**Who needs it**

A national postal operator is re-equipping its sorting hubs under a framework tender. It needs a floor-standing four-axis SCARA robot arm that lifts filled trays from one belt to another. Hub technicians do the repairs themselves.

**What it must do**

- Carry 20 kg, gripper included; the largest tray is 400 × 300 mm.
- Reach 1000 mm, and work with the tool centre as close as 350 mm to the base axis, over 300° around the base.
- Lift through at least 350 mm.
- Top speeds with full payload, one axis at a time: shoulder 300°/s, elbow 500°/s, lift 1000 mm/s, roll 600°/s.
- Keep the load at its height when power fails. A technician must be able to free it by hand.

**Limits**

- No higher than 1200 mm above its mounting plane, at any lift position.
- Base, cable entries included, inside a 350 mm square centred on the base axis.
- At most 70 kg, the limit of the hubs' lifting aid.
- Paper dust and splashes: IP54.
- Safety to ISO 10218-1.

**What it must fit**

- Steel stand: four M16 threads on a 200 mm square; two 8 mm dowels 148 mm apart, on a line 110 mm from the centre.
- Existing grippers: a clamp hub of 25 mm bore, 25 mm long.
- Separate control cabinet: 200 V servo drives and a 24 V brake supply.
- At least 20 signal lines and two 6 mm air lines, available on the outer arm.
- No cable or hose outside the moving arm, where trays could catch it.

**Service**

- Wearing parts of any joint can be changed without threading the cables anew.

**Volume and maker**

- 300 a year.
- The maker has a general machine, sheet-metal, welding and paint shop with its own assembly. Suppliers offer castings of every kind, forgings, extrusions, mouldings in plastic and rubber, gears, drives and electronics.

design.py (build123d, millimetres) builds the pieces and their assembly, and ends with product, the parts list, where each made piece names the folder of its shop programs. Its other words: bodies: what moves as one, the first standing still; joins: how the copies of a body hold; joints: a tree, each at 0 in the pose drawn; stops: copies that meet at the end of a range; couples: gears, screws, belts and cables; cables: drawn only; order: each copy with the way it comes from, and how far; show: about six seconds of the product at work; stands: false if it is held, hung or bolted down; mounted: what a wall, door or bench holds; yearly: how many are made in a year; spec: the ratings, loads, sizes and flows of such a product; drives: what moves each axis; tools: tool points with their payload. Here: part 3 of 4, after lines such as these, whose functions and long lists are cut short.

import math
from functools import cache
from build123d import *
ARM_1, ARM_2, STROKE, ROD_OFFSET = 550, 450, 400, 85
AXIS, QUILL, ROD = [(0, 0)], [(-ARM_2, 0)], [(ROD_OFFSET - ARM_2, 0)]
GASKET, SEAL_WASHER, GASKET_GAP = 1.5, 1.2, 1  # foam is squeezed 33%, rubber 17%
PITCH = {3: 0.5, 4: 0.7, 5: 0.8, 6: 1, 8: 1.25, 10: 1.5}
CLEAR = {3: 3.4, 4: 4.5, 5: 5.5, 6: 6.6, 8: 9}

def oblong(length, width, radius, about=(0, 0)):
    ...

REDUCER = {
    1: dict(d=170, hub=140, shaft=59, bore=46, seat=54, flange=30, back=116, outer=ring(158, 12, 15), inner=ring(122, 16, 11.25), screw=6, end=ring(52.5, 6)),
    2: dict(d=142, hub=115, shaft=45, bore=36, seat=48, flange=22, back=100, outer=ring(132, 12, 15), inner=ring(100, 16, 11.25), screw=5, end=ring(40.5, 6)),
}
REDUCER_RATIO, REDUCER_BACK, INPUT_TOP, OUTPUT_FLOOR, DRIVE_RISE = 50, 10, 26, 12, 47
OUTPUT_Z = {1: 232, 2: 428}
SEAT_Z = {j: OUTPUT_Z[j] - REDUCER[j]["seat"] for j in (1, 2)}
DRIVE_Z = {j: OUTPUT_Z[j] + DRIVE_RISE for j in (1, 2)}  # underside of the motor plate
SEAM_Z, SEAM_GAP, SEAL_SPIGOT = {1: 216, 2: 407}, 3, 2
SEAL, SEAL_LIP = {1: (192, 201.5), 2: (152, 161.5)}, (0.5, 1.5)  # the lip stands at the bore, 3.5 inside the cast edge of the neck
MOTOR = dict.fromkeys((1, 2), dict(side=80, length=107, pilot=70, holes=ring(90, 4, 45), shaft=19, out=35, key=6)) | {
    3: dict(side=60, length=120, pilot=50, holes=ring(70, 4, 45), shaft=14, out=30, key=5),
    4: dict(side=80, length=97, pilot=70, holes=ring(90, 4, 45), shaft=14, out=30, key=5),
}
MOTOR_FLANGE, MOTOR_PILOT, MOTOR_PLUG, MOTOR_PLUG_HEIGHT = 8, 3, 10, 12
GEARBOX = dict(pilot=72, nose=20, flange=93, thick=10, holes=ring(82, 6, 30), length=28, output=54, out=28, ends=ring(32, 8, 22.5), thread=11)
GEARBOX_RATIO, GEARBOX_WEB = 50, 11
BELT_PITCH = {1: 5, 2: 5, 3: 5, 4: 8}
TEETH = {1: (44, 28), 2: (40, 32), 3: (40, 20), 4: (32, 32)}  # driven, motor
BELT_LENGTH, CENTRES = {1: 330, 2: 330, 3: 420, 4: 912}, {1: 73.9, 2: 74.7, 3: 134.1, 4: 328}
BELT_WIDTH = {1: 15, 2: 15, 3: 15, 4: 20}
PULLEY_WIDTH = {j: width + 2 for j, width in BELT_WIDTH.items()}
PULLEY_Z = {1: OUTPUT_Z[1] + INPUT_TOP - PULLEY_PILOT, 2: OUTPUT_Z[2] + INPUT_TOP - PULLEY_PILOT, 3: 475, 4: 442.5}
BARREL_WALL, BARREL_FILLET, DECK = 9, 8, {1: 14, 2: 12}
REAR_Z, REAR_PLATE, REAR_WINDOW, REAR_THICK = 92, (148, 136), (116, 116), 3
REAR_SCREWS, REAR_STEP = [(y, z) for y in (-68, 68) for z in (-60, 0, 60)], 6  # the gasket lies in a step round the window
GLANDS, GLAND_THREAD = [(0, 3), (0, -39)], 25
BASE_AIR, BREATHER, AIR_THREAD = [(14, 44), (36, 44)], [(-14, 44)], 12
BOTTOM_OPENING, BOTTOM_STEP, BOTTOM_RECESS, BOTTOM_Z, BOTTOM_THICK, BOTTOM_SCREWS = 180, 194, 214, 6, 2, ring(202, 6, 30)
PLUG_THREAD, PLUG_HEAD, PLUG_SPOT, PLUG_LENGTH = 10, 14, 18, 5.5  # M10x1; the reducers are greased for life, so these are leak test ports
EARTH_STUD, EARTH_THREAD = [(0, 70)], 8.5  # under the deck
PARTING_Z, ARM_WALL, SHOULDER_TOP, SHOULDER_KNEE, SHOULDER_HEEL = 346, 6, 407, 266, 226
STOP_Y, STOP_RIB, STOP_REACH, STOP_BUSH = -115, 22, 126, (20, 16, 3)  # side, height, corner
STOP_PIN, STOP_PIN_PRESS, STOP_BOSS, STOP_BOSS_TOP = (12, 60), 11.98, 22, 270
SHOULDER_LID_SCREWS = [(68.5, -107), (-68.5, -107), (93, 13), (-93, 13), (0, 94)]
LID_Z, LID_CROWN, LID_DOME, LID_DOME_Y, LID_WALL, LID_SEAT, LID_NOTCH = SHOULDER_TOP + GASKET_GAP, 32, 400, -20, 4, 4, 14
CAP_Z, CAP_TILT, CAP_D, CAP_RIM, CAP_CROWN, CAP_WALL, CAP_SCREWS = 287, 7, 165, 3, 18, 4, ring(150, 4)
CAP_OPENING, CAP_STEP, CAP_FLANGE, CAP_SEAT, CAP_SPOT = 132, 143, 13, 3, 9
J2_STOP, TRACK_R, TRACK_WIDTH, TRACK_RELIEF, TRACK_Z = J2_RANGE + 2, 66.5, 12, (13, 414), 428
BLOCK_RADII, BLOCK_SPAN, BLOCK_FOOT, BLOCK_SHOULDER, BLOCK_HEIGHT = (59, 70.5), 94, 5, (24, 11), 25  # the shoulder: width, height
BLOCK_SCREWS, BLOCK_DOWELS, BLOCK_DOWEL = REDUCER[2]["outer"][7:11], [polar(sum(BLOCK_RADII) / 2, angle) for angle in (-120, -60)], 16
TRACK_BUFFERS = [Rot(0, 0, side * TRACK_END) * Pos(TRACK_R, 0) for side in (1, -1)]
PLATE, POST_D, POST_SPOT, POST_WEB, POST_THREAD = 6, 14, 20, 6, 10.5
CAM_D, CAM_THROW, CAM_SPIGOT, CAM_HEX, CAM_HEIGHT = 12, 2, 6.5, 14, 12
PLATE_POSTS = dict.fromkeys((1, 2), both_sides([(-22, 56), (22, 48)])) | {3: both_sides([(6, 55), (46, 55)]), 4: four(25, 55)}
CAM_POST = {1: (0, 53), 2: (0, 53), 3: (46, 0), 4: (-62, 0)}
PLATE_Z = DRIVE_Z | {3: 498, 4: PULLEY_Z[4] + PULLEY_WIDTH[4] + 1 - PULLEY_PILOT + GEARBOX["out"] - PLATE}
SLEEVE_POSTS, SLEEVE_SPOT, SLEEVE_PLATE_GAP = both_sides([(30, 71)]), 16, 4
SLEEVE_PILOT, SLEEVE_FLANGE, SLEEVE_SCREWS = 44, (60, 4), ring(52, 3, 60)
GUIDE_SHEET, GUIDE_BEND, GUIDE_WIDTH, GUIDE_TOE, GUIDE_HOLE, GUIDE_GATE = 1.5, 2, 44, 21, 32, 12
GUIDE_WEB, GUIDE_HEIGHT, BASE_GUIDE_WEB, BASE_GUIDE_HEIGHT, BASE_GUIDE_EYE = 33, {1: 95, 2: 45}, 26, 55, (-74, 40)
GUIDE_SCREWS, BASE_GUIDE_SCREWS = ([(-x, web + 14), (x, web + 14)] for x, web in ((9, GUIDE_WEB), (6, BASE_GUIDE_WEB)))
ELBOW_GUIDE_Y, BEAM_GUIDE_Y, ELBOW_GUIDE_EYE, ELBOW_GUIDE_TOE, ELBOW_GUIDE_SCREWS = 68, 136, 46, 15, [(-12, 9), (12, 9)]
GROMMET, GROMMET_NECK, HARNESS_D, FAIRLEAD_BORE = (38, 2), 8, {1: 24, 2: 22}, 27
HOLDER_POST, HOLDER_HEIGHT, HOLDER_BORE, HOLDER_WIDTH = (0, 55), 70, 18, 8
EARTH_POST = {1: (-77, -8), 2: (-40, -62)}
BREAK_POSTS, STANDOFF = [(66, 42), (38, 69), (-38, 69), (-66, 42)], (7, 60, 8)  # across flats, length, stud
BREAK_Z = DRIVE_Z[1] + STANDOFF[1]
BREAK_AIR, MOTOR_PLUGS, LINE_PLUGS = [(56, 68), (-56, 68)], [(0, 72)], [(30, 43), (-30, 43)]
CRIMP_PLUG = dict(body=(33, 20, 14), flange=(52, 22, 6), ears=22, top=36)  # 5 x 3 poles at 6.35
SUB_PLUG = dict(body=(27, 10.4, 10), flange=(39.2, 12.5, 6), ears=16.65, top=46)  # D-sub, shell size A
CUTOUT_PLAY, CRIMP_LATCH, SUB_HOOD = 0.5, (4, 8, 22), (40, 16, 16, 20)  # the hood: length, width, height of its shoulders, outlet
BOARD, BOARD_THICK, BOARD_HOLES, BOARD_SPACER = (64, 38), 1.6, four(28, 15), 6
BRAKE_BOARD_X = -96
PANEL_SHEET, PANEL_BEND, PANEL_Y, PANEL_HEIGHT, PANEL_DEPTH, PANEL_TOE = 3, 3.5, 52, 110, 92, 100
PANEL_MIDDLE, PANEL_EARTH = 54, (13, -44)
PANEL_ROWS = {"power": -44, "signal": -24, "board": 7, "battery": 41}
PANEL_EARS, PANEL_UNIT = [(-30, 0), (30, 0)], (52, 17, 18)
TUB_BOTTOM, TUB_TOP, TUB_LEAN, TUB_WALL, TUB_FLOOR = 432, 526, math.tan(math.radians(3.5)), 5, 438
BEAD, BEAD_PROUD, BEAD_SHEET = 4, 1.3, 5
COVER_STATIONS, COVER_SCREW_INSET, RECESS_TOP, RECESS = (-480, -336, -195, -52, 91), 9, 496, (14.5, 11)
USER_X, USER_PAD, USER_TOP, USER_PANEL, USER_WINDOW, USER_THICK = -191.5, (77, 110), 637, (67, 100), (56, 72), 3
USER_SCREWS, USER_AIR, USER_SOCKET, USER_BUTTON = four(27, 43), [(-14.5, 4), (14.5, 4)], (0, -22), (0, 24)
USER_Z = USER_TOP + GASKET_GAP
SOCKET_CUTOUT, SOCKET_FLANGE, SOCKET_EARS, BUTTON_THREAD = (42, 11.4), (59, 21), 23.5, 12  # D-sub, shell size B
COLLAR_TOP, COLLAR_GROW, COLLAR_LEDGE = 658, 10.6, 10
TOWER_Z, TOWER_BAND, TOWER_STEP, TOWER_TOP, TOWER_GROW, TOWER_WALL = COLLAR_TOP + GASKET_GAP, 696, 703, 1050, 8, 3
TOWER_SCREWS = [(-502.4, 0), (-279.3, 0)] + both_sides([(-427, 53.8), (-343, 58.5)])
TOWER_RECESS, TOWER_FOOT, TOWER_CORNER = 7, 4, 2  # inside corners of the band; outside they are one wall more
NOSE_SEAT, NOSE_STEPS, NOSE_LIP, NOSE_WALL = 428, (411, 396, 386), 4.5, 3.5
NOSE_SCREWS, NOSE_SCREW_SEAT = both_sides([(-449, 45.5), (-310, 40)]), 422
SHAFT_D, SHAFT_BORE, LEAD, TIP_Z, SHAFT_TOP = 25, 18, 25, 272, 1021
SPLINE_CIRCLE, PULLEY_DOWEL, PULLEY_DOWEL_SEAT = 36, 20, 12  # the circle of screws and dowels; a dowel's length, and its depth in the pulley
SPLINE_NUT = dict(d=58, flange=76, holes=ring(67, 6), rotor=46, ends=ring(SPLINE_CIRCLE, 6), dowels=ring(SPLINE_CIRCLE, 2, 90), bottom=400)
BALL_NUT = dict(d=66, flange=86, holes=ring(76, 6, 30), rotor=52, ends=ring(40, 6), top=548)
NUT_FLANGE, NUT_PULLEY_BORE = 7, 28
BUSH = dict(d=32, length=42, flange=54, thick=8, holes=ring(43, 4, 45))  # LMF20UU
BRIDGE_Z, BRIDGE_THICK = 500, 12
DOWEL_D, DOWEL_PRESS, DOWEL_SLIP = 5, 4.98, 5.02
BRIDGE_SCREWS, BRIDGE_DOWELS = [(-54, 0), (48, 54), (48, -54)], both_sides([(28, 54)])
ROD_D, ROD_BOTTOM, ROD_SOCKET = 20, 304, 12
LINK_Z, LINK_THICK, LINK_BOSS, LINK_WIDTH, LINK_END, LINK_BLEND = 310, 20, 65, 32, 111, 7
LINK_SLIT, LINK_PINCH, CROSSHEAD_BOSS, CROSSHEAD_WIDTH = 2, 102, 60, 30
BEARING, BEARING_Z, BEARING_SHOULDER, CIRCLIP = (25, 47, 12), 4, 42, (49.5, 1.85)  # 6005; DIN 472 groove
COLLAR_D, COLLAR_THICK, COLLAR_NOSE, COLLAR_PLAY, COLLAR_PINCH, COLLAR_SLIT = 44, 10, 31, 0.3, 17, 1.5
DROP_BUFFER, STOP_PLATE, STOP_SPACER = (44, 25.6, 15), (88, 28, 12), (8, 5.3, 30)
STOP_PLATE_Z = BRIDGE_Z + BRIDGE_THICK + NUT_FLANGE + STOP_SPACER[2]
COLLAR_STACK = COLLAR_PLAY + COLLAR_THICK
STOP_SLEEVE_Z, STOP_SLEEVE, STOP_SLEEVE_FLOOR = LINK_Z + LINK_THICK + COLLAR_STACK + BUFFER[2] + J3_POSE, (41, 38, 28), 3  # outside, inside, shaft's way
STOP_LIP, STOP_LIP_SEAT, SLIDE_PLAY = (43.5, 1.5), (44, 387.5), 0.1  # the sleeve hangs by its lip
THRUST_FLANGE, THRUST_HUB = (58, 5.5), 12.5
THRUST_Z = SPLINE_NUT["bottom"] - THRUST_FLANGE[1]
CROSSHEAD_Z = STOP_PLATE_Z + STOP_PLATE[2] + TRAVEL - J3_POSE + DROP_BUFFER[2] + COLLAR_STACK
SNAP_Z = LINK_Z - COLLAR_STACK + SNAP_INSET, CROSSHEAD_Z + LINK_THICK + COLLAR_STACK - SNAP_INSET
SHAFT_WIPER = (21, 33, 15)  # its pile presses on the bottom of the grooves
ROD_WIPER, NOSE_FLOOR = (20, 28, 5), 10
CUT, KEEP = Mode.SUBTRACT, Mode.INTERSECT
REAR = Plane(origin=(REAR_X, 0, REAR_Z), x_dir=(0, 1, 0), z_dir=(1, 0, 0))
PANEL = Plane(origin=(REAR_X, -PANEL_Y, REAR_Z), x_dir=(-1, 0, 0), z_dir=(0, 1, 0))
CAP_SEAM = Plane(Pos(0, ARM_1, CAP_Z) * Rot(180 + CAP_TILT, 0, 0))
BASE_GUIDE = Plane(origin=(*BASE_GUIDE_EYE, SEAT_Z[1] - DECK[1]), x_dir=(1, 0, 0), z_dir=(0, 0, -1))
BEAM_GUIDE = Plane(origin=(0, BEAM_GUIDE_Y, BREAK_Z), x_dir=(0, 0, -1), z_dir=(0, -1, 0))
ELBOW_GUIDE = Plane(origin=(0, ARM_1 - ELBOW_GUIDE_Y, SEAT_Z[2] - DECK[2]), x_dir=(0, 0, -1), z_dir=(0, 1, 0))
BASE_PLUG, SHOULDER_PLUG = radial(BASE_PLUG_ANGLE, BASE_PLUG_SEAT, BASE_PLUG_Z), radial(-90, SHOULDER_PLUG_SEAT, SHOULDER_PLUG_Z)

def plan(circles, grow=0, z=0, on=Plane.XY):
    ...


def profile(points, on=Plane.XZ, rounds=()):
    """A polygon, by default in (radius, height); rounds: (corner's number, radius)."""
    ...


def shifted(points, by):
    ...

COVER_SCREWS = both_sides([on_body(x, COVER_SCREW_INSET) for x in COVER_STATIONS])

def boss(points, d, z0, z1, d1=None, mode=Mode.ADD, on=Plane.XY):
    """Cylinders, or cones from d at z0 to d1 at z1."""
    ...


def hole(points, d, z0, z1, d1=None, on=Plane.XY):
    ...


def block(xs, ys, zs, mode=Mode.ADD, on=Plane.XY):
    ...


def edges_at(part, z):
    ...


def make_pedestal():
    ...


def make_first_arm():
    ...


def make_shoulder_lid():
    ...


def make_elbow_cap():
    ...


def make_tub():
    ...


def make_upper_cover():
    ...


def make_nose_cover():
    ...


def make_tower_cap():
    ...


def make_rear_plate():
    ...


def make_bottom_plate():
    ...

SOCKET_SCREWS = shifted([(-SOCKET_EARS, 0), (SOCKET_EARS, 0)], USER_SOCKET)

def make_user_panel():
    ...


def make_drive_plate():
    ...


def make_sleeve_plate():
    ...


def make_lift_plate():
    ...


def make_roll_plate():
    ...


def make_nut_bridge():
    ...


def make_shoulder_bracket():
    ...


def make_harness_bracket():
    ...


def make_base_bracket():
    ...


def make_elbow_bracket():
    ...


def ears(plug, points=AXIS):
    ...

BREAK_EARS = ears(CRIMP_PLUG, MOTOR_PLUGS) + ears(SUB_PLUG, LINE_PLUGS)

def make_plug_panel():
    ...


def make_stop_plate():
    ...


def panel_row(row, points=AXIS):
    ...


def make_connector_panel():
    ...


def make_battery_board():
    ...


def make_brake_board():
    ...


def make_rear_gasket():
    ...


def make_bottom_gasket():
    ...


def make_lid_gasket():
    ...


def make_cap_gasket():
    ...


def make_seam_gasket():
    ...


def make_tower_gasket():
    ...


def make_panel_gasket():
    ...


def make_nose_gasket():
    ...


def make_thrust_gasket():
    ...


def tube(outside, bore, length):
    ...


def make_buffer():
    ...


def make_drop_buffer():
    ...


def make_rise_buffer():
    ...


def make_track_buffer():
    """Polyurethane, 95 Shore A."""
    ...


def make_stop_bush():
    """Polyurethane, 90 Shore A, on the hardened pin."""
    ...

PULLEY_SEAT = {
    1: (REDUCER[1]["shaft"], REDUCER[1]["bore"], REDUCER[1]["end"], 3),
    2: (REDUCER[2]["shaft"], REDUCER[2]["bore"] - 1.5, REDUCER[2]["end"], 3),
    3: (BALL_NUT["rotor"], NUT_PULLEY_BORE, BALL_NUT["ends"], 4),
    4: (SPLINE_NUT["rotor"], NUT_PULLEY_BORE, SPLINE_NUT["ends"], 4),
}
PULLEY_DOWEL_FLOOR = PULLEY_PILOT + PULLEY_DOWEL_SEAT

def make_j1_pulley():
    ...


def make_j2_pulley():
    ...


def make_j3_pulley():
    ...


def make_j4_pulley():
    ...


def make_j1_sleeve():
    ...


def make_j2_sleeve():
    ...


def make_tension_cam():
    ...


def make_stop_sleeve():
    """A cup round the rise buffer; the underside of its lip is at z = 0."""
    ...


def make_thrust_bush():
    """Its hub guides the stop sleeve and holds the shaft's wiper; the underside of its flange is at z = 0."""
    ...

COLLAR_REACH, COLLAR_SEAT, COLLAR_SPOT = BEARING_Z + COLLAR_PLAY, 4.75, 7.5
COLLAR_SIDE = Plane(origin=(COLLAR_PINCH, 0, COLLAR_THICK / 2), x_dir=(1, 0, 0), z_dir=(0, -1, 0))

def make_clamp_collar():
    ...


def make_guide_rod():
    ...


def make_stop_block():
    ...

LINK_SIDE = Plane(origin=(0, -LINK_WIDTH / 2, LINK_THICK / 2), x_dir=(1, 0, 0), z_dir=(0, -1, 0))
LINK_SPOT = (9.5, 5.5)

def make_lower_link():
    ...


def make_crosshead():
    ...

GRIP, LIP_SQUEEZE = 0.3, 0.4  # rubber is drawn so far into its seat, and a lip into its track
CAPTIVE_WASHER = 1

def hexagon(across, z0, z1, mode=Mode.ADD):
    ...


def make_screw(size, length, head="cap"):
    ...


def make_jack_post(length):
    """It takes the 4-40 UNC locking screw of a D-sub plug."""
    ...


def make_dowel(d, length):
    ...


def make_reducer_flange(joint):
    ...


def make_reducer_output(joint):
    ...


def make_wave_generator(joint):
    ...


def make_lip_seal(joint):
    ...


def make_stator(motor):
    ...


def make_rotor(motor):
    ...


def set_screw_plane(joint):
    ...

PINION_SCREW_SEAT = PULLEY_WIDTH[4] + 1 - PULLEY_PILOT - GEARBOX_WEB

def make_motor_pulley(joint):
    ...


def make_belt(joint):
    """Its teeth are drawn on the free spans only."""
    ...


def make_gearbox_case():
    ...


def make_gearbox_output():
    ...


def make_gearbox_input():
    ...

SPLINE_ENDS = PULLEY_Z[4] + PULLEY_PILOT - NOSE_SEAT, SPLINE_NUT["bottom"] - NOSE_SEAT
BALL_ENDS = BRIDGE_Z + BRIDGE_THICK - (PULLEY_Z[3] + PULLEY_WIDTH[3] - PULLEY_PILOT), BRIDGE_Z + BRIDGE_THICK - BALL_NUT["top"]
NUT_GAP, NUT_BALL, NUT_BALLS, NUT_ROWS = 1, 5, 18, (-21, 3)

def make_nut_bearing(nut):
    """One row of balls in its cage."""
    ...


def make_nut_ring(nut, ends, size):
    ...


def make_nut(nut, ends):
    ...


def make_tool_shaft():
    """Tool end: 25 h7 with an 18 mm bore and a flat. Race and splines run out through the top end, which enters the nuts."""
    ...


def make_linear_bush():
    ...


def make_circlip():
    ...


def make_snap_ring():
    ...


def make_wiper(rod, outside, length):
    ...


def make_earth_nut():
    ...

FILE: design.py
def make_grommet(bore, tied=True):
    """It is slit, and the tie round its neck draws it tight on the packed lines; without neck and tie it only guides them."""
    outside, lip = GROMMET
    with BuildPart() as p:
        boss(AXIS, outside, -GUIDE_SHEET - lip, lip)
        hole(AXIS, outside, -GUIDE_SHEET, 0)
        boss(AXIS, GUIDE_HOLE, -GUIDE_SHEET, 0)
        neck = -GUIDE_SHEET - lip
        if tied:
            boss(AXIS, bore + 4, neck - GROMMET_NECK, neck)
            boss(AXIS, bore + 6.5, neck - GROMMET_NECK + 1.5, neck - 1.5)
        hole(AXIS, bore, neck - GROMMET_NECK, lip)
        block((0, outside), (-0.25, 0.25), (neck - 1.5, lip), CUT)
    return p.part


def make_standoff():
    across, length, stud = STANDOFF
    with BuildPart() as p:
        boss(AXIS, 4, -stud, 0)
        hexagon(across, 0, length)
        hole(AXIS, 4, length - POST_THREAD, length)
    return p.part


def make_cable_holder():
    eye = Plane.YZ.offset(-HOLDER_WIDTH / 2)
    with BuildPart() as p:
        boss(AXIS, 4, -PLATE, 0)
        hexagon(HOLDER_WIDTH - 1, 0, HOLDER_HEIGHT)
        boss([(0, HOLDER_HEIGHT)], HOLDER_BORE + 4, 0, HOLDER_WIDTH, on=eye)
        hole([(0, HOLDER_HEIGHT)], HOLDER_BORE, -1, HOLDER_WIDTH + 1, on=eye)
    return p.part


def make_screw_plug():
    """The seal that is sold in its collar is left out."""
    with BuildPart() as p:
        boss(AXIS, PLUG_THREAD, -PLUG_LENGTH, 0)
        boss(AXIS, PLUG_HEAD, 0, 3)
        hexagon(5, -2, 3, CUT)
    return p.part


GLAND_LENGTH, AIR_TOP, FITTING_SHANK, FITTING_COLLAR, MAIN_CABLE = 43, 9, 12, 17, 10


def make_gland():
    with BuildPart() as p:
        boss(AXIS, GLAND_THREAD, -FITTING_SHANK, GLAND_LENGTH - 10)
        hexagon(29, 0, 9)
        hexagon(29, 16, GLAND_LENGTH - 10)
        boss(AXIS, 28, GLAND_LENGTH - 10, GLAND_LENGTH)
        fillet(edges_at(p, GLAND_LENGTH), 6)
        hole(AXIS, MAIN_CABLE, -FITTING_SHANK, GLAND_LENGTH)
    return p.part


def make_shaft_plug():
    with BuildPart() as p:
        boss(AXIS, SHAFT_BORE + 3 * GRIP, -10, 0)
        hole(AXIS, SHAFT_BORE - 4, -10, 0)
        boss(AXIS, SHAFT_D - 2, 0, 2)
    return p.part


def make_air_fitting():
    with BuildPart() as p:
        boss(AXIS, AIR_THREAD, -FITTING_SHANK - 4, 0)
        boss(AXIS, FITTING_COLLAR, 0, 1)
        hexagon(14, 1, 4)
        boss(AXIS, 9, 4, AIR_TOP)
        boss(AXIS, 12, AIR_TOP - 2, AIR_TOP)
        hole(AXIS, 6, -FITTING_SHANK - 4, AIR_TOP)
    return p.part


def panel_socket(plug):
    """A flanged socket that is screwed on from under the panel."""
    (*body, depth), (*flange, thick) = plug["body"], plug["flange"]
    extrude(plan(oblong(*body, 2)), -PANEL_SHEET - depth)
    extrude(plan(oblong(*flange, 2)), thick)
    hole(ears(plug), 3, 0, thick)


def make_motor_plug():
    """A socket with its plug, which has a latch at each end."""
    (length, width, _), seat_z, top = CRIMP_PLUG["body"], CRIMP_PLUG["flange"][2], CRIMP_PLUG["top"]
    with BuildPart() as p:
        panel_socket(CRIMP_PLUG)
        extrude(plan(oblong(length, width, 2), z=seat_z), top - seat_z)
        out, wide, high = CRIMP_LATCH
        block((-length / 2 - out, length / 2 + out), (-wide / 2, wide / 2), (top - high, top - 2))
    return p.part


def make_line_plug():
    """A socket with its hooded plug, which has two thumb screws."""
    (length, width, shoulder, outlet), seat_z, top = SUB_HOOD, SUB_PLUG["flange"][2], SUB_PLUG["top"]
    half = [(length / 2, seat_z), (length / 2, seat_z + shoulder), (outlet / 2 + 3, seat_z + shoulder), (outlet / 2, top)]
    with BuildPart() as p:
        panel_socket(SUB_PLUG)
        extrude(profile(half + [(-x, z) for x, z in reversed(half)]), width / 2, both=True)
        boss(ears(SUB_PLUG), 6, seat_z + shoulder, top)
    return p.part


def make_breather():
    with BuildPart() as p:
        boss(AXIS, AIR_THREAD, -FITTING_SHANK, 0)
        boss(AXIS, FITTING_COLLAR, 0, 1)
        hexagon(14, 1, 4)
        boss(AXIS, 12, 4, 6, 9)
        hole(AXIS, 8, -FITTING_SHANK, 3)
    return p.part


def make_button():
    with BuildPart() as p:
        boss(AXIS, BUTTON_THREAD, -FITTING_SHANK - 4, 0)
        boss(AXIS, FITTING_COLLAR, 0, 1.5)
        boss(AXIS, 9, 1.5, 3)
    return p.part


def make_lock_nut(thread):
    with BuildPart() as p:
        hexagon(round(1.2 * thread), 0, 4)
        hole(AXIS, thread, 0, 4)
    return p.part


def make_user_socket():
    """The seal that is sold under its flange is left out."""
    with BuildPart() as p:
        extrude(plan(oblong(*SOCKET_FLANGE, 3)), 1)
        extrude(plan(oblong(SOCKET_CUTOUT[0] - 3.5, SOCKET_CUTOUT[1] - 3, 3), z=-10), 17)
        hole(shifted(SOCKET_SCREWS, (0, -USER_SOCKET[1])), 3.2, 0, 1)
    return p.part


def make_panel_unit():
    """A plug or the battery box, with two ears."""
    length, width, height = PANEL_UNIT
    with BuildPart() as p:
        extrude(plan(oblong(length, width, 2)), height)
        extrude(plan([(*ear, 4) for ear in PANEL_EARS]), 3)
        hole(PANEL_EARS, CLEAR[3], 0, 3)
    return p.part


# Places

ELBOW = Pos(0, ARM_1, 0)
OVER = Rot(180, 0, 0)
JOINT_AT = {1: Pos(0, 0, 0), 2: ELBOW, 3: ELBOW * Pos(*QUILL[0]), 4: ELBOW * Pos(*QUILL[0])}
BELT_WAY = {j: JOINT_AT[j] * Rot(0, 0, -90 * (j == 1)) for j in JOINT_AT}  # x points to the motor
MOTOR_WAY = {j: BELT_WAY[j] * Pos(CENTRES[j], 0, 0) for j in JOINT_AT}


def lifted(place, z):
    return place * Pos(0, 0, z)


def spread(place, points, z=0, turn=Rot(0, 0, 0)):
    return [place * Pos(x, y, z) * turn for x, y in points]


def squeezed(place, z, gap=GASKET_GAP, thick=SEAL_WASHER):
    """A rubber seal in the gap that begins at z."""
    return lifted(place, z - (thick - gap) / 2)


REDUCER_AT = {j: lifted(JOINT_AT[j], OUTPUT_Z[j]) for j in (1, 2)}
PLATE_AT = {j: lifted(MOTOR_WAY[j], PLATE_Z[j]) for j in JOINT_AT}
CAM_AT = {j: PLATE_AT[j] * Pos(*CAM_POST[j]) * Pos(0, -CAM_THROW) for j in JOINT_AT}
SLEEVE_PLATE_AT = {j: lifted(BELT_WAY[j], DRIVE_Z[j]) for j in (1, 2)}
SLEEVE_AT = {j: lifted(SLEEVE_PLATE_AT[j], PLATE) for j in (1, 2)}
BASE_GUIDE_AT, BEAM_GUIDES = BASE_GUIDE.location, [ELBOW_GUIDE.location, BEAM_GUIDE.location]
FAIRLEAD_AT, BEAM_CLAMP_AT = (place * Pos(ELBOW_GUIDE_EYE, 0, GUIDE_SHEET) for place in BEAM_GUIDES)
GROMMET_AT = {
    1: [lifted(SLEEVE_AT[1], GUIDE_HEIGHT[1] - GUIDE_SHEET) * OVER, lifted(BASE_GUIDE_AT, BASE_GUIDE_HEIGHT)],
    2: [lifted(SLEEVE_AT[2], GUIDE_HEIGHT[2]), BEAM_CLAMP_AT],
}
BREAK_AT = Pos(0, 0, BREAK_Z)
BREAK_AIR_AT, MOTOR_PLUG_AT, LINE_PLUG_AT = (spread(BREAK_AT, points, PANEL_SHEET) for points in (BREAK_AIR, MOTOR_PLUGS, LINE_PLUGS))
GEARBOX_AT = lifted(PLATE_AT[4], PLATE)
PLUG_SIDE = {1: 90, 2: 90, 3: -90, 4: 180}
MOTOR_AT = {j: lifted(PLATE_AT[j], PLATE + GEARBOX["length"] * (j == 4)) * Rot(0, 0, PLUG_SIDE[j]) for j in JOINT_AT}
PINION_AT = {j: lifted(MOTOR_WAY[j], PULLEY_Z[j]) * Rot(0, 0, PLUG_SIDE[j]) for j in JOINT_AT}
PULLEY_AT = {j: lifted(JOINT_AT[j], PULLEY_Z[j]) for j in JOINT_AT} | {3: lifted(JOINT_AT[3], PULLEY_Z[3] + PULLEY_WIDTH[3]) * OVER}
BELT_AT = {j: lifted(BELT_WAY[j], PULLEY_Z[j] + 1) for j in JOINT_AT}
ON_PLATE = {j: lifted(PLATE_AT[j], PLATE) for j in JOINT_AT}
SPLINE_AT, BUSH_AT = lifted(JOINT_AT[4], NOSE_SEAT), ELBOW * Pos(*ROD[0], NOSE_SEAT)
BRIDGE_AT = lifted(JOINT_AT[3], BRIDGE_Z)
BALL_NUT_AT = lifted(BRIDGE_AT, BRIDGE_THICK) * OVER
STOP_PLATE_AT, THRUST_AT = lifted(JOINT_AT[3], STOP_PLATE_Z), lifted(JOINT_AT[3], THRUST_Z)
LINK_AT, CROSSHEAD_AT = lifted(JOINT_AT[3], LINK_Z), lifted(JOINT_AT[3], CROSSHEAD_Z)
COLLARS = [place * Rot(0, 0, 60) for link in (LINK_AT, CROSSHEAD_AT) for place in (lifted(link, -COLLAR_PLAY) * Rot(0, 0, 120) * OVER, lifted(link, LINK_THICK + COLLAR_PLAY))]
BUFFER_AT, DROP_BUFFER_AT = lifted(LINK_AT, LINK_THICK + COLLAR_STACK), lifted(CROSSHEAD_AT, -COLLAR_STACK - DROP_BUFFER[2])
REAR_AT, USER_AT = REAR.location, ELBOW * Pos(USER_X, 0, USER_Z)
BOTTOM_AT, CAP_AT = Pos(0, 0, BOTTOM_Z - BOTTOM_THICK), CAP_SEAM.location
STOP_BUSH_AT = Pos(0, STOP_Y, SEAM_Z[1] + SEAM_GAP - STOP_BUSH[1])
STOP_BLOCK_AT = lifted(ELBOW, SEAT_Z[2] + REDUCER[2]["flange"])
HOLDER_AT = ON_PLATE[4] * Pos(*HOLDER_POST)
ON_PANEL = {row: PANEL.location * Pos(*panel_row(row)[0], PANEL_SHEET) for row in PANEL_ROWS}
BOARD_SEATS = [ON_PANEL["board"], ON_PLATE[4] * Pos(BRAKE_BOARD_X, 0, 0) * Rot(0, 0, 90)]
BOARD_AT = [lifted(place, BOARD_SPACER) for place in BOARD_SEATS]
GLAND_AT = spread(REAR_AT, GLANDS, REAR_THICK + GASKET_GAP)
AIR_AT = spread(REAR_AT, BASE_AIR, REAR_THICK + GASKET_GAP) + spread(USER_AT, USER_AIR, USER_THICK + GASKET_GAP)
BREATHER_AT = REAR_AT * Pos(*BREATHER[0], REAR_THICK + GASKET_GAP)
BUTTON_AT = USER_AT * Pos(*USER_BUTTON, USER_THICK + GASKET_GAP)
EARTH_AT = [PANEL.location * Pos(*PANEL_EARTH, PANEL_SHEET), Pos(*EARTH_STUD[0], SEAT_Z[1] - DECK[1]) * OVER]
EARTH_AT += [JOINT_AT[j] * Pos(*EARTH_POST[j], DRIVE_Z[j]) for j in (1, 2)]
LUG_THICK, LOCK_THICK = 0.8, 0.5
SMALL_NUTS = spread(REAR_AT, BASE_AIR, -PANEL_SHEET, OVER) + spread(USER_AT, USER_AIR + [USER_BUTTON], 0, OVER) + spread(REAR_AT, BREATHER, -PANEL_SHEET, OVER)

# Screws: head, size, length, body, places
SCREWS = {
    "Bottom screw": ("button", 4, 8, "pedestal", spread(BOTTOM_AT, BOTTOM_SCREWS, 0, OVER)),
    "Rear screw": ("button", 4, 10, "pedestal", spread(REAR_AT, REAR_SCREWS, REAR_THICK)),
    "Earth screw": ("cap", 4, 8, "pedestal", [lifted(place, LUG_THICK + LOCK_THICK) for place in EARTH_AT[:2]]),
    "Base bracket screw": ("cap", 4, 10, "pedestal", spread(BASE_GUIDE_AT, BASE_GUIDE_SCREWS, GUIDE_SHEET)),
    "Plug screw": ("cap", 3, 6, "pedestal", [at for row in ("power", "signal", "battery") for at in spread(ON_PANEL[row], PANEL_EARS, 3)]),
    "Battery board screw": ("cap", 3, 12, "pedestal", spread(BOARD_AT[0], BOARD_HOLES, BOARD_THICK)),
    "Plug panel screw": ("cap", 4, 10, "first arm", spread(BREAK_AT, BREAK_POSTS, PANEL_SHEET)),
    "Shoulder socket screw": ("cap", 3, 8, "first arm", spread(BREAK_AT, BREAK_EARS, 0, OVER)),
    "Elbow bracket screw": ("cap", 4, 10, "first arm", [at for place in BEAM_GUIDES for at in spread(place * Plane.YZ.location, ELBOW_GUIDE_SCREWS, GUIDE_SHEET)]),
    "Stop block screw": ("cap", 5, 35, "first arm", spread(STOP_BLOCK_AT, BLOCK_SCREWS, BLOCK_FOOT)),
    "Lid screw": ("cap", 4, 12, "first arm", spread(JOINT_AT[1], SHOULDER_LID_SCREWS, LID_Z + LID_SEAT)),
    "Cap screw": ("button", 4, 10, "first arm", spread(CAP_AT, CAP_SCREWS, CAP_SEAT)),
    "Spline nut screw": ("cap", 4, 16, "second arm", spread(SPLINE_AT, SPLINE_NUT["holes"], -NUT_FLANGE, OVER)),
    "Bush screw": ("cap", 5, 16, "second arm", spread(BUSH_AT, BUSH["holes"], -BUSH["thick"], OVER)),
    "Ball nut screw": ("cap", 5, 60, "second arm", spread(STOP_PLATE_AT, BALL_NUT["holes"], STOP_PLATE[2])),
    "Bridge screw": ("cap", 6, 25, "second arm", spread(BRIDGE_AT, BRIDGE_SCREWS, BRIDGE_THICK)),
    "Gearbox screw": ("cap", 5, 14, "second arm", spread(PLATE_AT[4], GEARBOX["holes"], 0, OVER)),
    "Gearbox output screw": ("cap", 6, 20, "J4 carrier", spread(PINION_AT[4], GEARBOX["ends"], PINION_SCREW_SEAT, OVER)),
    "Brake board screw": ("cap", 3, 12, "second arm", spread(BOARD_AT[1], BOARD_HOLES, BOARD_THICK)),
    "Nose screw": ("cap", 4, 12, "second arm", spread(ELBOW, NOSE_SCREWS, NOSE_SCREW_SEAT, OVER)),
    "Cover screw": ("cap", 5, 45, "second arm", spread(ELBOW, COVER_SCREWS, RECESS_TOP + 1, OVER)),
    "Tower screw": ("cap", 3, 10, "second arm", spread(ELBOW, TOWER_SCREWS, TOWER_Z + TOWER_FOOT)),
    "User panel screw": ("button", 3, 8, "second arm", spread(USER_AT, USER_SCREWS, USER_THICK)),
    "Socket screw": ("jack", 3, 5, "second arm", spread(USER_AT, SOCKET_SCREWS, USER_THICK + 1)),
    "Link pinch screw": ("cap", 5, 25, "lift", spread(LINK_AT * LINK_SIDE.location, [(LINK_PINCH, 0)], -LINK_SPOT[1])),
    "Link set screw": ("set", 5, 6, "lift", spread(LINK_AT * LINK_SIDE.location, [(ROD_OFFSET, 0)])),
    "Rod screw": ("cap", 8, 20, "lift", spread(CROSSHEAD_AT, [(ROD_OFFSET, 0)], LINK_THICK)),
    "Collar screw": ("cap", 4, 16, "quill", [lifted(place * COLLAR_SIDE.location, COLLAR_SEAT) for place in COLLARS]),
}
CARRIER = {1: "first arm", 2: "second arm", 3: "second arm", 4: "second arm"}
for j in (1, 2):
    unit = REDUCER[j]
    flange = [point for point in unit["outer"] if point not in BLOCK_SCREWS]
    SCREWS |= {
        f"J{j} flange screw": ("cap", unit["screw"], {1: 40, 2: 30}[j], {1: "pedestal", 2: "first arm"}[j], spread(REDUCER_AT[j], flange, unit["flange"] - unit["seat"])),
        f"J{j} output screw": ("cap", unit["screw"], 20, CARRIER[j], spread(REDUCER_AT[j], unit["inner"], OUTPUT_FLOOR)),
        f"J{j} sleeve plate screw": ("cap", 4, 14, CARRIER[j], spread(SLEEVE_AT[j], SLEEVE_POSTS)),
        f"J{j} sleeve screw": ("cap", 3, 10, CARRIER[j], spread(SLEEVE_AT[j], SLEEVE_SCREWS, SLEEVE_FLANGE[1])),
        f"J{j} bracket screw": ("cap", 4, 8, CARRIER[j], spread(SLEEVE_AT[j], GUIDE_SCREWS, GUIDE_SHEET)),
        f"J{j} earth screw": ("cap", 4, 8, CARRIER[j], [lifted(EARTH_AT[j + 1], LUG_THICK + LOCK_THICK)]),
    }
for j in JOINT_AT:
    SCREWS |= {
        f"J{j} motor screw": ("cap", 5, 14, CARRIER[j], spread(MOTOR_AT[j], MOTOR[j]["holes"], MOTOR_FLANGE)),
        f"J{j} plate screw": ("washer", 5, 16, CARRIER[j], spread(ON_PLATE[j], PLATE_POSTS[j], CAPTIVE_WASHER)),
        f"J{j} cam screw": ("cap", 5, 20, CARRIER[j], spread(PLATE_AT[j], [CAM_POST[j]], CAM_HEIGHT)),
        f"J{j} pulley screw": ("cap", PULLEY_SEAT[j][3], PULLEY_WIDTH[j] + 3, f"J{j} input", spread(PULLEY_AT[j], PULLEY_SEAT[j][2], PULLEY_WIDTH[j])),
    }
for j in (1, 2, 3):
    SCREWS[f"J{j} set screw"] = ("set", 4, 5, f"J{j} rotor", [PINION_AT[j] * set_screw_plane(j).location])


def screws(name):
    head, size, length, body, places = SCREWS[name]
    return each(places, make_jack_post(length) if head == "jack" else make_screw(size, length, head))


def each(places, piece):
    return [place * piece for place in places]


if __name__ == "__main__":
    panel_unit = make_panel_unit()
    assembly = Compound(
        children=[
            JOINT_AT[1] * make_pedestal(),  # Pedestal-1
            BOTTOM_AT * make_bottom_plate(),  # Bottom plate-1
            Pos(0, 0, BOTTOM_Z + GASKET_GAP - GASKET) * make_bottom_gasket(),  # Bottom gasket-1
            REAR_AT * make_rear_plate(),  # Rear plate-1
            lifted(REAR_AT, -GASKET_GAP) * make_rear_gasket(),  # Rear gasket-1
            PANEL.location * make_connector_panel(),  # Connector panel-1
            ON_PANEL["power"] * panel_unit,  # Power plug-1
            ON_PANEL["signal"] * panel_unit,  # Signal plug-1
            ON_PANEL["battery"] * panel_unit,  # Battery-1
            BOARD_AT[0] * make_battery_board(),  # Battery board-1
            BOARD_AT[1] * make_brake_board(),  # Brake board-1
            *each([at for place in BOARD_SEATS for at in spread(place, BOARD_HOLES)], tube(6, 3.2, BOARD_SPACER)),  # Board spacer
            *each(GLAND_AT, make_gland()),  # Gland
            *each([squeezed(place, -GASKET_GAP) for place in GLAND_AT], tube(30, GLAND_THREAD, SEAL_WASHER)),  # Gland seal
            *each([squeezed(place, -GASKET_GAP) for place in AIR_AT + [BUTTON_AT, BREATHER_AT]], tube(FITTING_COLLAR, AIR_THREAD, SEAL_WASHER)),  # Panel seal
            *each(EARTH_AT, tube(8, 4.3, LUG_THICK)),  # Earth lug
            *each([lifted(place, LUG_THICK) for place in EARTH_AT], tube(8, 4.3, LOCK_THICK)),  # Earth washer
            lifted(EARTH_AT[0], -PANEL_SHEET) * OVER * make_earth_nut(),  # Earth nut-1
            *each(spread(REAR_AT, GLANDS, -PANEL_SHEET, OVER), make_lock_nut(GLAND_THREAD)),  # Gland nut
            *each(AIR_AT + BREAK_AIR_AT, make_air_fitting()),  # Air fitting
            BREATHER_AT * make_breather(),  # Breather-1
            BASE_GUIDE_AT * make_base_bracket(),  # Base bracket-1
            *each(SMALL_NUTS, make_lock_nut(AIR_THREAD)),  # Panel nut
            *each([BASE_PLUG.location, SHOULDER_PLUG.location], make_screw_plug()),  # Screw plug
            JOINT_AT[1] * make_first_arm(),  # First arm-1
            STOP_BUSH_AT * make_dowel(*STOP_PIN),  # Stop pin-1
            STOP_BUSH_AT * make_stop_bush(),  # Stop bush-1
            STOP_BLOCK_AT * make_stop_block(),  # Stop block-1
            *each(spread(STOP_BLOCK_AT, BLOCK_DOWELS, BLOCK_FOOT - BLOCK_DOWEL), make_dowel(DOWEL_D, BLOCK_DOWEL)),  # Stop block dowel
            *each([lifted(ELBOW * place, TRACK_RELIEF[1]) for place in TRACK_BUFFERS], make_track_buffer()),  # Track buffer
            *each(spread(JOINT_AT[1], BREAK_POSTS, DRIVE_Z[1]), make_standoff()),  # Standoff
            BREAK_AT * make_plug_panel(),  # Plug panel-1
            *each(MOTOR_PLUG_AT, make_motor_plug()),  # Motor plug
            *each(LINE_PLUG_AT, make_line_plug()),  # Line plug
            *each(BEAM_GUIDES, make_elbow_bracket()),  # Elbow bracket
            FAIRLEAD_AT * make_grommet(FAIRLEAD_BORE, False),  # Fairlead-1
            Pos(0, 0, LID_Z) * make_shoulder_lid(),  # Shoulder lid-1
            lifted(JOINT_AT[1], SHOULDER_TOP) * make_lid_gasket(),  # Lid gasket-1
            CAP_AT * make_elbow_cap(),  # Elbow cap-1
            lifted(CAP_AT, -GASKET_GAP) * make_cap_gasket(),  # Cap gasket-1
            ELBOW * make_tub(),  # Second arm tub-1
            squeezed(ELBOW, TUB_TOP, BEAD, BEAD_SHEET) * make_seam_gasket(),  # Seam gasket-1
            ELBOW * make_upper_cover(),  # Upper cover-1
            lifted(ELBOW, COLLAR_TOP) * make_tower_gasket(),  # Tower gasket-1
            lifted(ELBOW, TOWER_Z) * make_tower_cap(),  # Tower cap-1
            lifted(USER_AT, -GASKET_GAP) * make_panel_gasket(),  # Panel gasket-1
            USER_AT * make_user_panel(),  # User panel-1
            USER_AT * Pos(*USER_SOCKET, USER_THICK) * make_user_socket(),  # User socket-1
            BUTTON_AT * make_button(),  # Brake button-1
            lifted(ELBOW, NOSE_SEAT - GASKET_GAP) * make_nose_gasket(),  # Nose gasket-1
            ELBOW * make_nose_cover(),  # Nose cover-1

            lifted(JOINT_AT[3], STOP_LIP_SEAT[1]) * make_stop_sleeve(),  # Stop sleeve-1
            lifted(JOINT_AT[3], STOP_SLEEVE_Z + STOP_SLEEVE_FLOOR) * make_rise_buffer(),  # Rise buffer-1
            lifted(THRUST_AT, -GASKET_GAP) * make_thrust_gasket(),  # Thrust gasket-1
            THRUST_AT * make_thrust_bush(),  # Thrust bush-1
            lifted(THRUST_AT, THRUST_FLANGE[1] - SHAFT_WIPER[2]) * tube(SHAFT_WIPER[1] + 2 * GRIP, SHAFT_WIPER[0], SHAFT_WIPER[2]),  # Shaft wiper-1
            ELBOW * Pos(*ROD[0], NOSE_STEPS[2]) * make_wiper(*ROD_WIPER),  # Rod wiper-1
            lifted(JOINT_AT[1], SEAM_Z[1]) * make_lip_seal(1),  # J1 seal-1
            REDUCER_AT[1] * make_reducer_flange(1),  # J1 flexspline-1
            REDUCER_AT[1] * make_reducer_output(1),  # J1 circular spline-1
            REDUCER_AT[1] * make_wave_generator(1),  # J1 wave generator-1
            SLEEVE_AT[1] * make_j1_sleeve(),  # J1 sleeve-1
            lifted(JOINT_AT[2], SEAM_Z[2]) * make_lip_seal(2),  # J2 seal-1
            REDUCER_AT[2] * make_reducer_flange(2),  # J2 flexspline-1
            REDUCER_AT[2] * make_reducer_output(2),  # J2 circular spline-1
            REDUCER_AT[2] * make_wave_generator(2),  # J2 wave generator-1
            SLEEVE_AT[2] * make_j2_sleeve(),  # J2 sleeve-1
            *each([PLATE_AT[1], PLATE_AT[2]], make_drive_plate()),  # Drive plate
            *each(SLEEVE_PLATE_AT.values(), make_sleeve_plate()),  # Sleeve plate
            SLEEVE_AT[1] * make_shoulder_bracket(),  # Shoulder bracket-1
            SLEEVE_AT[2] * make_harness_bracket(),  # Harness bracket-1
            *each(GROMMET_AT[1], make_grommet(HARNESS_D[1])),  # J1 grommet
            *each(GROMMET_AT[2], make_grommet(HARNESS_D[2])),  # J2 grommet
            HOLDER_AT * make_cable_holder(),  # Cable holder-1
            PLATE_AT[3] * make_lift_plate(),  # Lift plate-1
            PLATE_AT[4] * make_roll_plate(),  # Roll plate-1
            *each(CAM_AT.values(), make_tension_cam()),  # Tension cam
            MOTOR_AT[1] * make_stator(MOTOR[1]),  # J1 motor-1
            MOTOR_AT[1] * make_rotor(MOTOR[1]),  # J1 motor rotor-1
            PINION_AT[1] * make_motor_pulley(1),  # J1 motor pulley-1
            PULLEY_AT[1] * make_j1_pulley(),  # J1 pulley-1
            BELT_AT[1] * make_belt(1),  # J1 belt-1
            MOTOR_AT[2] * make_stator(MOTOR[2]),  # J2 motor-1
            MOTOR_AT[2] * make_rotor(MOTOR[2]),  # J2 motor rotor-1
            PINION_AT[2] * make_motor_pulley(2),  # J2 motor pulley-1
            PULLEY_AT[2] * make_j2_pulley(),  # J2 pulley-1
            BELT_AT[2] * make_belt(2),  # J2 belt-1
            MOTOR_AT[3] * make_stator(MOTOR[3]),  # J3 motor-1
            MOTOR_AT[3] * make_rotor(MOTOR[3]),  # J3 motor rotor-1
            PINION_AT[3] * make_motor_pulley(3),  # J3 motor pulley-1
            PULLEY_AT[3] * make_j3_pulley(),  # J3 pulley-1
            BELT_AT[3] * make_belt(3),  # J3 belt-1
            MOTOR_AT[4] * make_stator(MOTOR[4]),  # J4 motor-1
            MOTOR_AT[4] * make_rotor(MOTOR[4]),  # J4 motor rotor-1
            PINION_AT[4] * make_motor_pulley(4),  # J4 motor pulley-1
            PULLEY_AT[4] * make_j4_pulley(),  # J4 pulley-1
            *each(spread(PULLEY_AT[4], SPLINE_NUT["dowels"], PULLEY_DOWEL_FLOOR - PULLEY_DOWEL), make_dowel(DOWEL_D, PULLEY_DOWEL)),  # J4 pulley dowel
            BELT_AT[4] * make_belt(4),  # J4 belt-1
            GEARBOX_AT * make_gearbox_case(),  # Gearbox-1
            GEARBOX_AT * make_gearbox_output(),  # Gearbox output-1
            GEARBOX_AT * Rot(0, 0, PLUG_SIDE[4]) * make_gearbox_input(),  # Gearbox input-1
            SPLINE_AT * make_nut_ring(SPLINE_NUT, SPLINE_ENDS, 4),  # Spline nut ring-1
            SPLINE_AT * make_nut(SPLINE_NUT, SPLINE_ENDS),  # Spline nut-1
            BALL_NUT_AT * make_nut_ring(BALL_NUT, BALL_ENDS, 5),  # Ball nut ring-1
            BALL_NUT_AT * make_nut(BALL_NUT, BALL_ENDS),  # Ball nut-1
            *each([lifted(SPLINE_AT, z) for z in NUT_ROWS], make_nut_bearing(SPLINE_NUT)),  # Spline nut bearing
            *each([lifted(BALL_NUT_AT, z) for z in NUT_ROWS], make_nut_bearing(BALL_NUT)),  # Ball nut bearing
            BRIDGE_AT * make_nut_bridge(),  # Nut bridge-1
            *each(spread(BRIDGE_AT, BRIDGE_DOWELS, -10), make_dowel(DOWEL_D, 20)),  # Bridge dowel
            *each(spread(STOP_PLATE_AT, BALL_NUT["holes"], -STOP_SPACER[2]), tube(*STOP_SPACER)),  # Stop spacer
            STOP_PLATE_AT * make_stop_plate(),  # Stop plate-1
            BUSH_AT * make_linear_bush(),  # Linear bush-1
            lifted(JOINT_AT[3], TIP_Z) * make_tool_shaft(),  # Tool shaft-1
            lifted(JOINT_AT[3], SHAFT_TOP) * make_shaft_plug(),  # Shaft plug-1
            ELBOW * Pos(*ROD[0], ROD_BOTTOM) * make_guide_rod(),  # Guide rod-1
            LINK_AT * make_lower_link(),  # Lower link-1
            CROSSHEAD_AT * make_crosshead(),  # Crosshead-1
            *each([lifted(link, BEARING_Z) for link in (LINK_AT, CROSSHEAD_AT)], tube(BEARING[1], 32.2, BEARING[2])),  # Bearing outer ring
            *each([lifted(link, BEARING_Z) for link in (LINK_AT, CROSSHEAD_AT)], tube(32, BEARING[0], BEARING[2])),  # Bearing inner ring
            *each([lifted(link, BEARING_Z + BEARING[2]) for link in (LINK_AT, CROSSHEAD_AT)], make_circlip()),  # Circlip
            *each(COLLARS, make_clamp_collar()),  # Clamp collar
            *each([lifted(JOINT_AT[3], z) for z in SNAP_Z], make_snap_ring()),  # Snap ring
            BUFFER_AT * make_buffer(),  # Buffer-1
            DROP_BUFFER_AT * make_drop_buffer(),  # Drop buffer-1
            *screws("Bottom screw"),  # Bottom screw
            *screws("Rear screw"),  # Rear screw
            *screws("Earth screw"),  # Earth screw
            *screws("Plug screw"),  # Plug screw
            *screws("Battery board screw"),  # Battery board screw
            *screws("Base bracket screw"),  # Base bracket screw
            *screws("Plug panel screw"),  # Plug panel screw
            *screws("Shoulder socket screw"),  # Shoulder socket screw
            *screws("Elbow bracket screw"),  # Elbow bracket screw
            *screws("Stop block screw"),  # Stop block screw
            *screws("Lid screw"),  # Lid screw
            *screws("Cap screw"),  # Cap screw
            *screws("Spline nut screw"),  # Spline nut screw
            *screws("Bush screw"),  # Bush screw
            *screws("Ball nut screw"),  # Ball nut screw
            *screws("Bridge screw"),  # Bridge screw
            *screws("Gearbox screw"),  # Gearbox screw
            *screws("Gearbox output screw"),  # Gearbox output screw
            *screws("Brake board screw"),  # Brake board screw
            *screws("Nose screw"),  # Nose screw
            *screws("Cover screw"),  # Cover screw
            *screws("Tower screw"),  # Tower screw
            *screws("User panel screw"),  # User panel screw
            *screws("Socket screw"),  # Socket screw
            *screws("Link pinch screw"),  # Link pinch screw
            *screws("Link set screw"),  # Link set screw
            *screws("Rod screw"),  # Rod screw
            *screws("Collar screw"),  # Collar screw
            *screws("J1 flange screw"),  # J1 flange screw
            *screws("J1 output screw"),  # J1 output screw
            *screws("J1 sleeve plate screw"),  # J1 sleeve plate screw
            *screws("J1 sleeve screw"),  # J1 sleeve screw
            *screws("J1 bracket screw"),  # J1 bracket screw
            *screws("J1 earth screw"),  # J1 earth screw
            *screws("J2 flange screw"),  # J2 flange screw
            *screws("J2 output screw"),  # J2 output screw
            *screws("J2 sleeve plate screw"),  # J2 sleeve plate screw
            *screws("J2 sleeve screw"),  # J2 sleeve screw
            *screws("J2 bracket screw"),  # J2 bracket screw
            *screws("J2 earth screw"),  # J2 earth screw
            *screws("J1 motor screw"),  # J1 motor screw
            *screws("J1 plate screw"),  # J1 plate screw
            *screws("J1 cam screw"),  # J1 cam screw
            *screws("J1 pulley screw"),  # J1 pulley screw
            *screws("J1 set screw"),  # J1 set screw
            *screws("J2 motor screw"),  # J2 motor screw
            *screws("J2 plate screw"),  # J2 plate screw
            *screws("J2 cam screw"),  # J2 cam screw
            *screws("J2 pulley screw"),  # J2 pulley screw
            *screws("J2 set screw"),  # J2 set screw
            *screws("J3 motor screw"),  # J3 motor screw
            *screws("J3 plate screw"),  # J3 plate screw
            *screws("J3 cam screw"),  # J3 cam screw
            *screws("J3 pulley screw"),  # J3 pulley screw
            *screws("J3 set screw"),  # J3 set screw
            *screws("J4 motor screw"),  # J4 motor screw
            *screws("J4 plate screw"),  # J4 plate screw
            *screws("J4 cam screw"),  # J4 cam screw
            *screws("J4 pulley screw"),  # J4 pulley screw
        ]
    )


# The product

WHITE, TURQUOISE, SEAL_GREY = "#f2f2f2 paint", "#1fb5c9 paint", "#e4e4e4 rubber"
CAST, SHEET, BAR = "aluminium A356", "aluminium 5052-H32", "aluminium 6061-T6"
STANDARD = {"cap": "ISO4762", "button": "ISO7380", "set": "ISO4026"}
BALL_SCREW_SPLINE = "ball screw spline 2525 with two rotary nuts"
GEARBOX_NAME = f"strain wave gearbox, size 20, {GEARBOX_RATIO}:1, 33 / 73 N m, flange output on crossed rollers for 91 N m, with motor adapter"
MOTOR_NAME = dict.fromkeys((1, 2), "AC servo motor 200 V 750 W, 2.39 N m, 6000 rpm, absolute encoder") | {
    3: "AC servo motor 200 V 400 W, 1.27 N m, 6000 rpm, 24 V brake 1.3 N m, absolute encoder",
    4: "flat AC servo motor 200 V 400 W, 80 mm, 1.27 N m, 6000 rpm, 24 V brake 1.3 N m, absolute encoder",
}
MOTOR_GRAMS = {1: (1900, 600), 2: (1900, 600), 3: (1350, 350), 4: (1550, 450)}
REDUCER_GRAMS, REDUCER_SIZE = {1: (3400, 2900, 1400), 2: (1950, 1700, 850)}, {1: 40, 2: 32}


def made(name, material, finish):
    return {name: {"folder": name.lower().replace(" ", "_"), "material": material, "finish": finish}}


def bought(name, what, material, finish, grams, threads=(), **more):
    return {name: {"bought": what, "material": material, "finish": finish, "grams": grams, "threads": list(threads), **more}}


def threads(points, d, z0, z1, male=False, pitch=None):
    return [{"male": male, "d": d, "pitch": pitch or PITCH[d], "from": [x, y, z0], "to": [x, y, z1]} for x, y in points]


def spot(place, x=0, y=0, z=0):
    return [round(v, 2) for v in (place * Pos(x, y, z)).position]


def way(place, x=0, y=0, z=1):
    return [round(b - a, 4) for a, b in zip(place.position, (place * Pos(x, y, z)).position)]


def one(*names):
    return [f"{name}-1" for name in names]


def numbered(name, *numbers):
    return [f"{name}-{n}" for n in numbers]


def all_of(name):
    return numbered(name, *range(1, len(SCREWS[name][-1]) + 1))


FOAM_SEATS = {"Rear": "Pedestal", "Bottom": "Pedestal", "Lid": "First arm", "Cap": "First arm", "Tower": "Upper cover", "Panel": "Upper cover"}
FOAM_SEATS |= {"Nose": "Nose cover", "Thrust": "Nose cover"}
pieces = {}
for name in "Pedestal", "First arm", "Shoulder lid", "Elbow cap", "Second arm tub", "Upper cover":
    pieces |= made(name, CAST, WHITE)
for name in "Rear plate", "Bottom plate":
    pieces |= made(name, SHEET, WHITE)
for name in FOAM_SEATS:
    pieces |= made(f"{name} gasket", "foam", SEAL_GREY)  # closed-cell EPDM, self-adhesive
pieces |= made("Seam gasket", "rubber EPDM", SEAL_GREY)
for name in "Drive plate", "Sleeve plate", "Lift plate", "Roll plate":
    pieces |= made(name, "mild steel S235", "zinc steel")
for name in "Connector panel", "Plug panel", "Shoulder bracket", "Harness bracket", "Base bracket", "Elbow bracket":
    pieces |= made(name, "steel DC01", "zinc steel")
for name in "Nut bridge", "Stop plate", "Lower link", "Crosshead", "J1 pulley", "J2 pulley", "J3 pulley", "J4 pulley":
    pieces |= made(name, BAR, "aluminium")
for name in "Stop sleeve", "Clamp collar":
    pieces |= made(name, "stainless steel 303", "stainless steel")
pieces |= made("Nose cover", CAST, TURQUOISE) | made("Tower cap", "ABS", "#f2f2f2 plastic") | made("User panel", "steel DC01", WHITE)
pieces |= made("Stop block", "steel C45", "blackened steel") | made("Thrust bush", "steel C45", "zinc steel") | made("Tension cam", "free-cutting steel 11SMnPb30", "zinc steel")
for name in "Stop bush", "Track buffer", "Drop buffer", "Rise buffer":
    pieces |= made(name, "TPU", "#f2f2f2 plastic")
pieces |= made("Guide rod", "hardened shaft steel", "chrome") | made("Buffer", "rubber NBR", "#c8c8c8 rubber")
pieces |= made("J1 sleeve", "acetal (POM)", "white plastic") | made("J2 sleeve", "acetal (POM)", "white plastic")
pieces |= made("Battery board", "FR4", "green plastic") | made("Brake board", "FR4", "green plastic")
for name, (head, size, length, *_) in SCREWS.items():
    if head == "washer":
        pieces |= bought(name, f"socket cap screw M{size}x{length} with captive washer, ISO 10644", "steel", "blackened steel", 4, threads(AXIS, size, -CAPTIVE_WASHER, -length, True))
    elif head == "jack":
        pieces |= bought(name, f"D-sub jack post, 4-40 UNC inside, M{size}x{length} outside", "brass", "chrome", 1, threads(AXIS, size, 0, -length, True))
    else:
        pieces[name] = {"bought": f"{STANDARD[head]} M{size}x{length}"}
pieces |= {"Earth nut": {"bought": "ISO4032 M4"}, "Bridge dowel": {"bought": "ISO2338 5x20"}}
pieces |= bought("Stop block dowel", f"hardened dowel pin ISO 8734 {DOWEL_D}m6x{BLOCK_DOWEL}", "bearing steel 100Cr6", "steel", 2.4)
pieces |= bought("J4 pulley dowel", f"hardened dowel pin ISO 8734 {DOWEL_D}m6x{PULLEY_DOWEL}", "bearing steel 100Cr6", "steel", 3)
pieces |= bought("Stop pin", f"hardened dowel pin ISO 8734 12m6x{STOP_PIN[1]}", "bearing steel 100Cr6", "steel", 53)
pieces |= {"Bearing outer ring": {"bought": "BEARING 6005"}, "Bearing inner ring": {"bought": "BEARING 6005"}}
for j in (1, 2):
    unit, grams = REDUCER[j], REDUCER_GRAMS[j]
    what = f"hollow strain wave reducer, size {REDUCER_SIZE[j]}, {REDUCER_RATIO}:1, with crossed roller bearing"
    pieces |= bought(f"J{j} flexspline", what, "steel", "steel", grams[0])
    pieces |= bought(f"J{j} circular spline", what, "steel", "steel", grams[1], threads(unit["inner"], unit["screw"], 0, -11))
    pieces |= bought(f"J{j} wave generator", what, "steel", "steel", grams[2], threads(unit["end"], 3, INPUT_TOP, INPUT_TOP - 8))
    pieces |= bought(f"J{j} grommet", f"slit cable clamp grommet with tie, hole {GUIDE_HOLE}, bore {HARNESS_D[j]}", "rubber EPDM", "black rubber", 7)
    pieces |= bought(f"J{j} seal", f"axial lip seal, NBR, bore {SEAL[j][0]}", "rubber NBR", "black rubber", 8)
for j in JOINT_AT:
    pieces |= bought(f"J{j} motor", MOTOR_NAME[j], "aluminium", "black paint", MOTOR_GRAMS[j][0])
    pieces |= bought(f"J{j} motor rotor", MOTOR_NAME[j], "steel", "steel", MOTOR_GRAMS[j][1])
    what = f"carbon-cord timing belt {BELT_LENGTH[j]}-S8M-{BELT_WIDTH[j]}" if j == 4 else f"high-power timing belt HTD {BELT_LENGTH[j]}-5M-{BELT_WIDTH[j]}"
    pieces |= bought(f"J{j} belt", what, "rubber CR", "black rubber", BELT_LENGTH[j] * BELT_WIDTH[j] * BELT_PITCH[j] // 1400)
for j in (1, 2, 3):
    side, what = set_screw_plane(j).location, f"flanged timing pulley HTD 5M, {TEETH[j][1]} teeth, keyed bore {MOTOR[j]['shaft']}"
    pieces |= bought(f"J{j} motor pulley", what, "aluminium", "aluminium", 3 * TEETH[j][1], [{"male": False, "d": 4, "pitch": PITCH[4], "from": spot(side), "to": spot(side, z=-5)}])
pieces |= bought("J4 motor pulley", f"flanged timing pulley S8M without backlash, {TEETH[4][1]} teeth, for a gearbox's output flange", "aluminium", "aluminium", 220)
case = threads(GEARBOX["holes"], 5, 0, GEARBOX["thick"] - 0.5) + threads(MOTOR[4]["holes"], 5, GEARBOX["length"], GEARBOX["length"] - 9)
pieces |= bought("Gearbox", GEARBOX_NAME, "aluminium", "aluminium", 750, case) | bought("Gearbox input", GEARBOX_NAME, "steel", "steel", 150)
pieces |= bought("Gearbox output", GEARBOX_NAME, "steel", "steel", 380, threads(GEARBOX["ends"], 6, -GEARBOX["out"], GEARBOX["thread"] - GEARBOX["out"]))
pieces |= bought("Tool shaft", BALL_SCREW_SPLINE, "steel", "chrome", 1370)
for name, nut, ends, grams in ("Spline nut", SPLINE_NUT, SPLINE_ENDS, (360, 380)), ("Ball nut", BALL_NUT, BALL_ENDS, (490, 660)):
    pieces |= bought(f"{name} ring", BALL_SCREW_SPLINE, "steel", "steel", grams[0])
    pieces |= bought(f"{name} bearing", BALL_SCREW_SPLINE, "bearing steel 100Cr6", "steel", 12)
    pieces |= bought(name, BALL_SCREW_SPLINE, "steel", "steel", grams[1], threads(nut["ends"], 4, ends[0], ends[0] - 9))
pieces |= bought("Linear bush", "flanged linear ball bearing LMF20UU", "steel", "steel", 180)
pieces |= bought("Circlip", "circlip DIN 472 47x1.75", "spring steel", "blackened steel", 7, flexible=True)
pieces |= bought("Snap ring", "round wire snap ring DIN 7993 A25", "spring steel", "blackened steel", 1.9, flexible=True)
pieces |= bought("Shaft wiper", "metal-cased pile ring seal for grooved shafts, 21x33x15", "felt", "grey plastic", 5) | bought("Rod wiper", "metal-cased rod wiper 20x28x5", "rubber NBR", "black rubber", 2)
pieces |= bought("Breather", "sintered filter breather M12x1, IP54", "brass", "chrome", 10, threads(AXIS, AIR_THREAD, 0, -FITTING_SHANK, True, 1))
pieces |= bought("Cable holder", f"stand-off cable holder with tie, M4, {HOLDER_HEIGHT} high", "PA6", "white plastic", 5, threads(AXIS, 4, 0, -PLATE, True))
for name, plug, what, finish in (
    ("Motor plug", CRIMP_PLUG, "keyed and latching crimp plug with flanged socket, 15 poles at 6.35, 600 V 16 A", "white plastic"),
    ("Line plug", SUB_PLUG, "high-density D-sub crimp plug with shielded hood and its socket, 26 poles, 60 V 3 A", "grey plastic"),
):
    pieces |= bought(name, what, "PA6", finish, 35, threads(ears(plug), 3, 0, plug["flange"][2]))
stud_and_hole = threads(AXIS, 4, 0, -STANDOFF[2], True) + threads(AXIS, 4, STANDOFF[1], STANDOFF[1] - POST_THREAD)
pieces |= bought("Standoff", f"hexagon standoff M4x{STANDOFF[1]}, male and female", "steel", "zinc steel", 19, stud_and_hole)
pieces |= bought("Stop spacer", "steel spacer 8x5.3x30", "steel", "zinc steel", 6.6)
pieces |= bought("Fairlead", f"slit open grommet, hole {GUIDE_HOLE}, bore {FAIRLEAD_BORE}", "rubber EPDM", "black rubber", 3)
pieces |= bought("Board spacer", "spacer 6x3.2x6", "PA6", "white plastic", 0.2)
pieces |= bought("Screw plug", "sealed screw plug M10x1", "steel", "zinc steel", 7, threads(AXIS, PLUG_THREAD, 0, -PLUG_LENGTH, True, 1))
pieces |= bought("Gland", "cable gland M25x1.5 with strain relief", "PA6", "#ececec plastic", 22, threads(AXIS, GLAND_THREAD, 0, -FITTING_SHANK, True, 1.5))
pieces |= bought("Gland seal", "sealing washer M25", "rubber EPDM", SEAL_GREY, 0.4) | bought("Panel seal", "sealing washer M12", "rubber EPDM", SEAL_GREY, 0.1)
pieces |= bought("Shaft plug", "sealing plug for an 18 mm bore", "rubber EPDM", "black rubber", 4) | bought("Earth lug", "ring lug M4, 2.5 mm2", "copper", "tin", 0.25)
pieces |= bought("Earth washer", "toothed lock washer DIN 6798 A4.3", "spring steel", "zinc steel", 0.13)
pieces |= bought("Gland nut", "gland lock nut M25x1.5", "PA6", "#ececec plastic", 3, threads(AXIS, GLAND_THREAD, 0, 4, False, 1.5))
pieces |= bought("Air fitting", "push-in bulkhead union for 6 mm tube, M12x1", "brass", "#ececec plastic", 14, threads(AXIS, AIR_THREAD, 0, -FITTING_SHANK, True, 1))
pieces |= bought("Panel nut", "panel nut M12x1", "brass", "chrome", 2, threads(AXIS, AIR_THREAD, 0, 4, False, 1))
pieces |= bought("Brake button", "push button 24 V 2 A, IP65, M12x1", "stainless steel", "stainless steel", 8, threads(AXIS, BUTTON_THREAD, 0, -FITTING_SHANK, True, 1))
pieces |= bought("User socket", "sealed D-sub socket, 25 poles, with dust cap", "PBT", "#ececec plastic", 14)
pieces |= bought("Power plug", "keyed plug and socket, 20 poles, 300 V 16 A", "PA6", "dark grey plastic", 35)
pieces |= bought("Signal plug", "keyed plug and socket, 60 poles, 30 V 2 A", "PA6", "grey plastic", 30)
pieces |= bought("Battery", "encoder battery box, lithium 3.6 V 2.6 Ah, with lead", "ABS", "black plastic", 30)
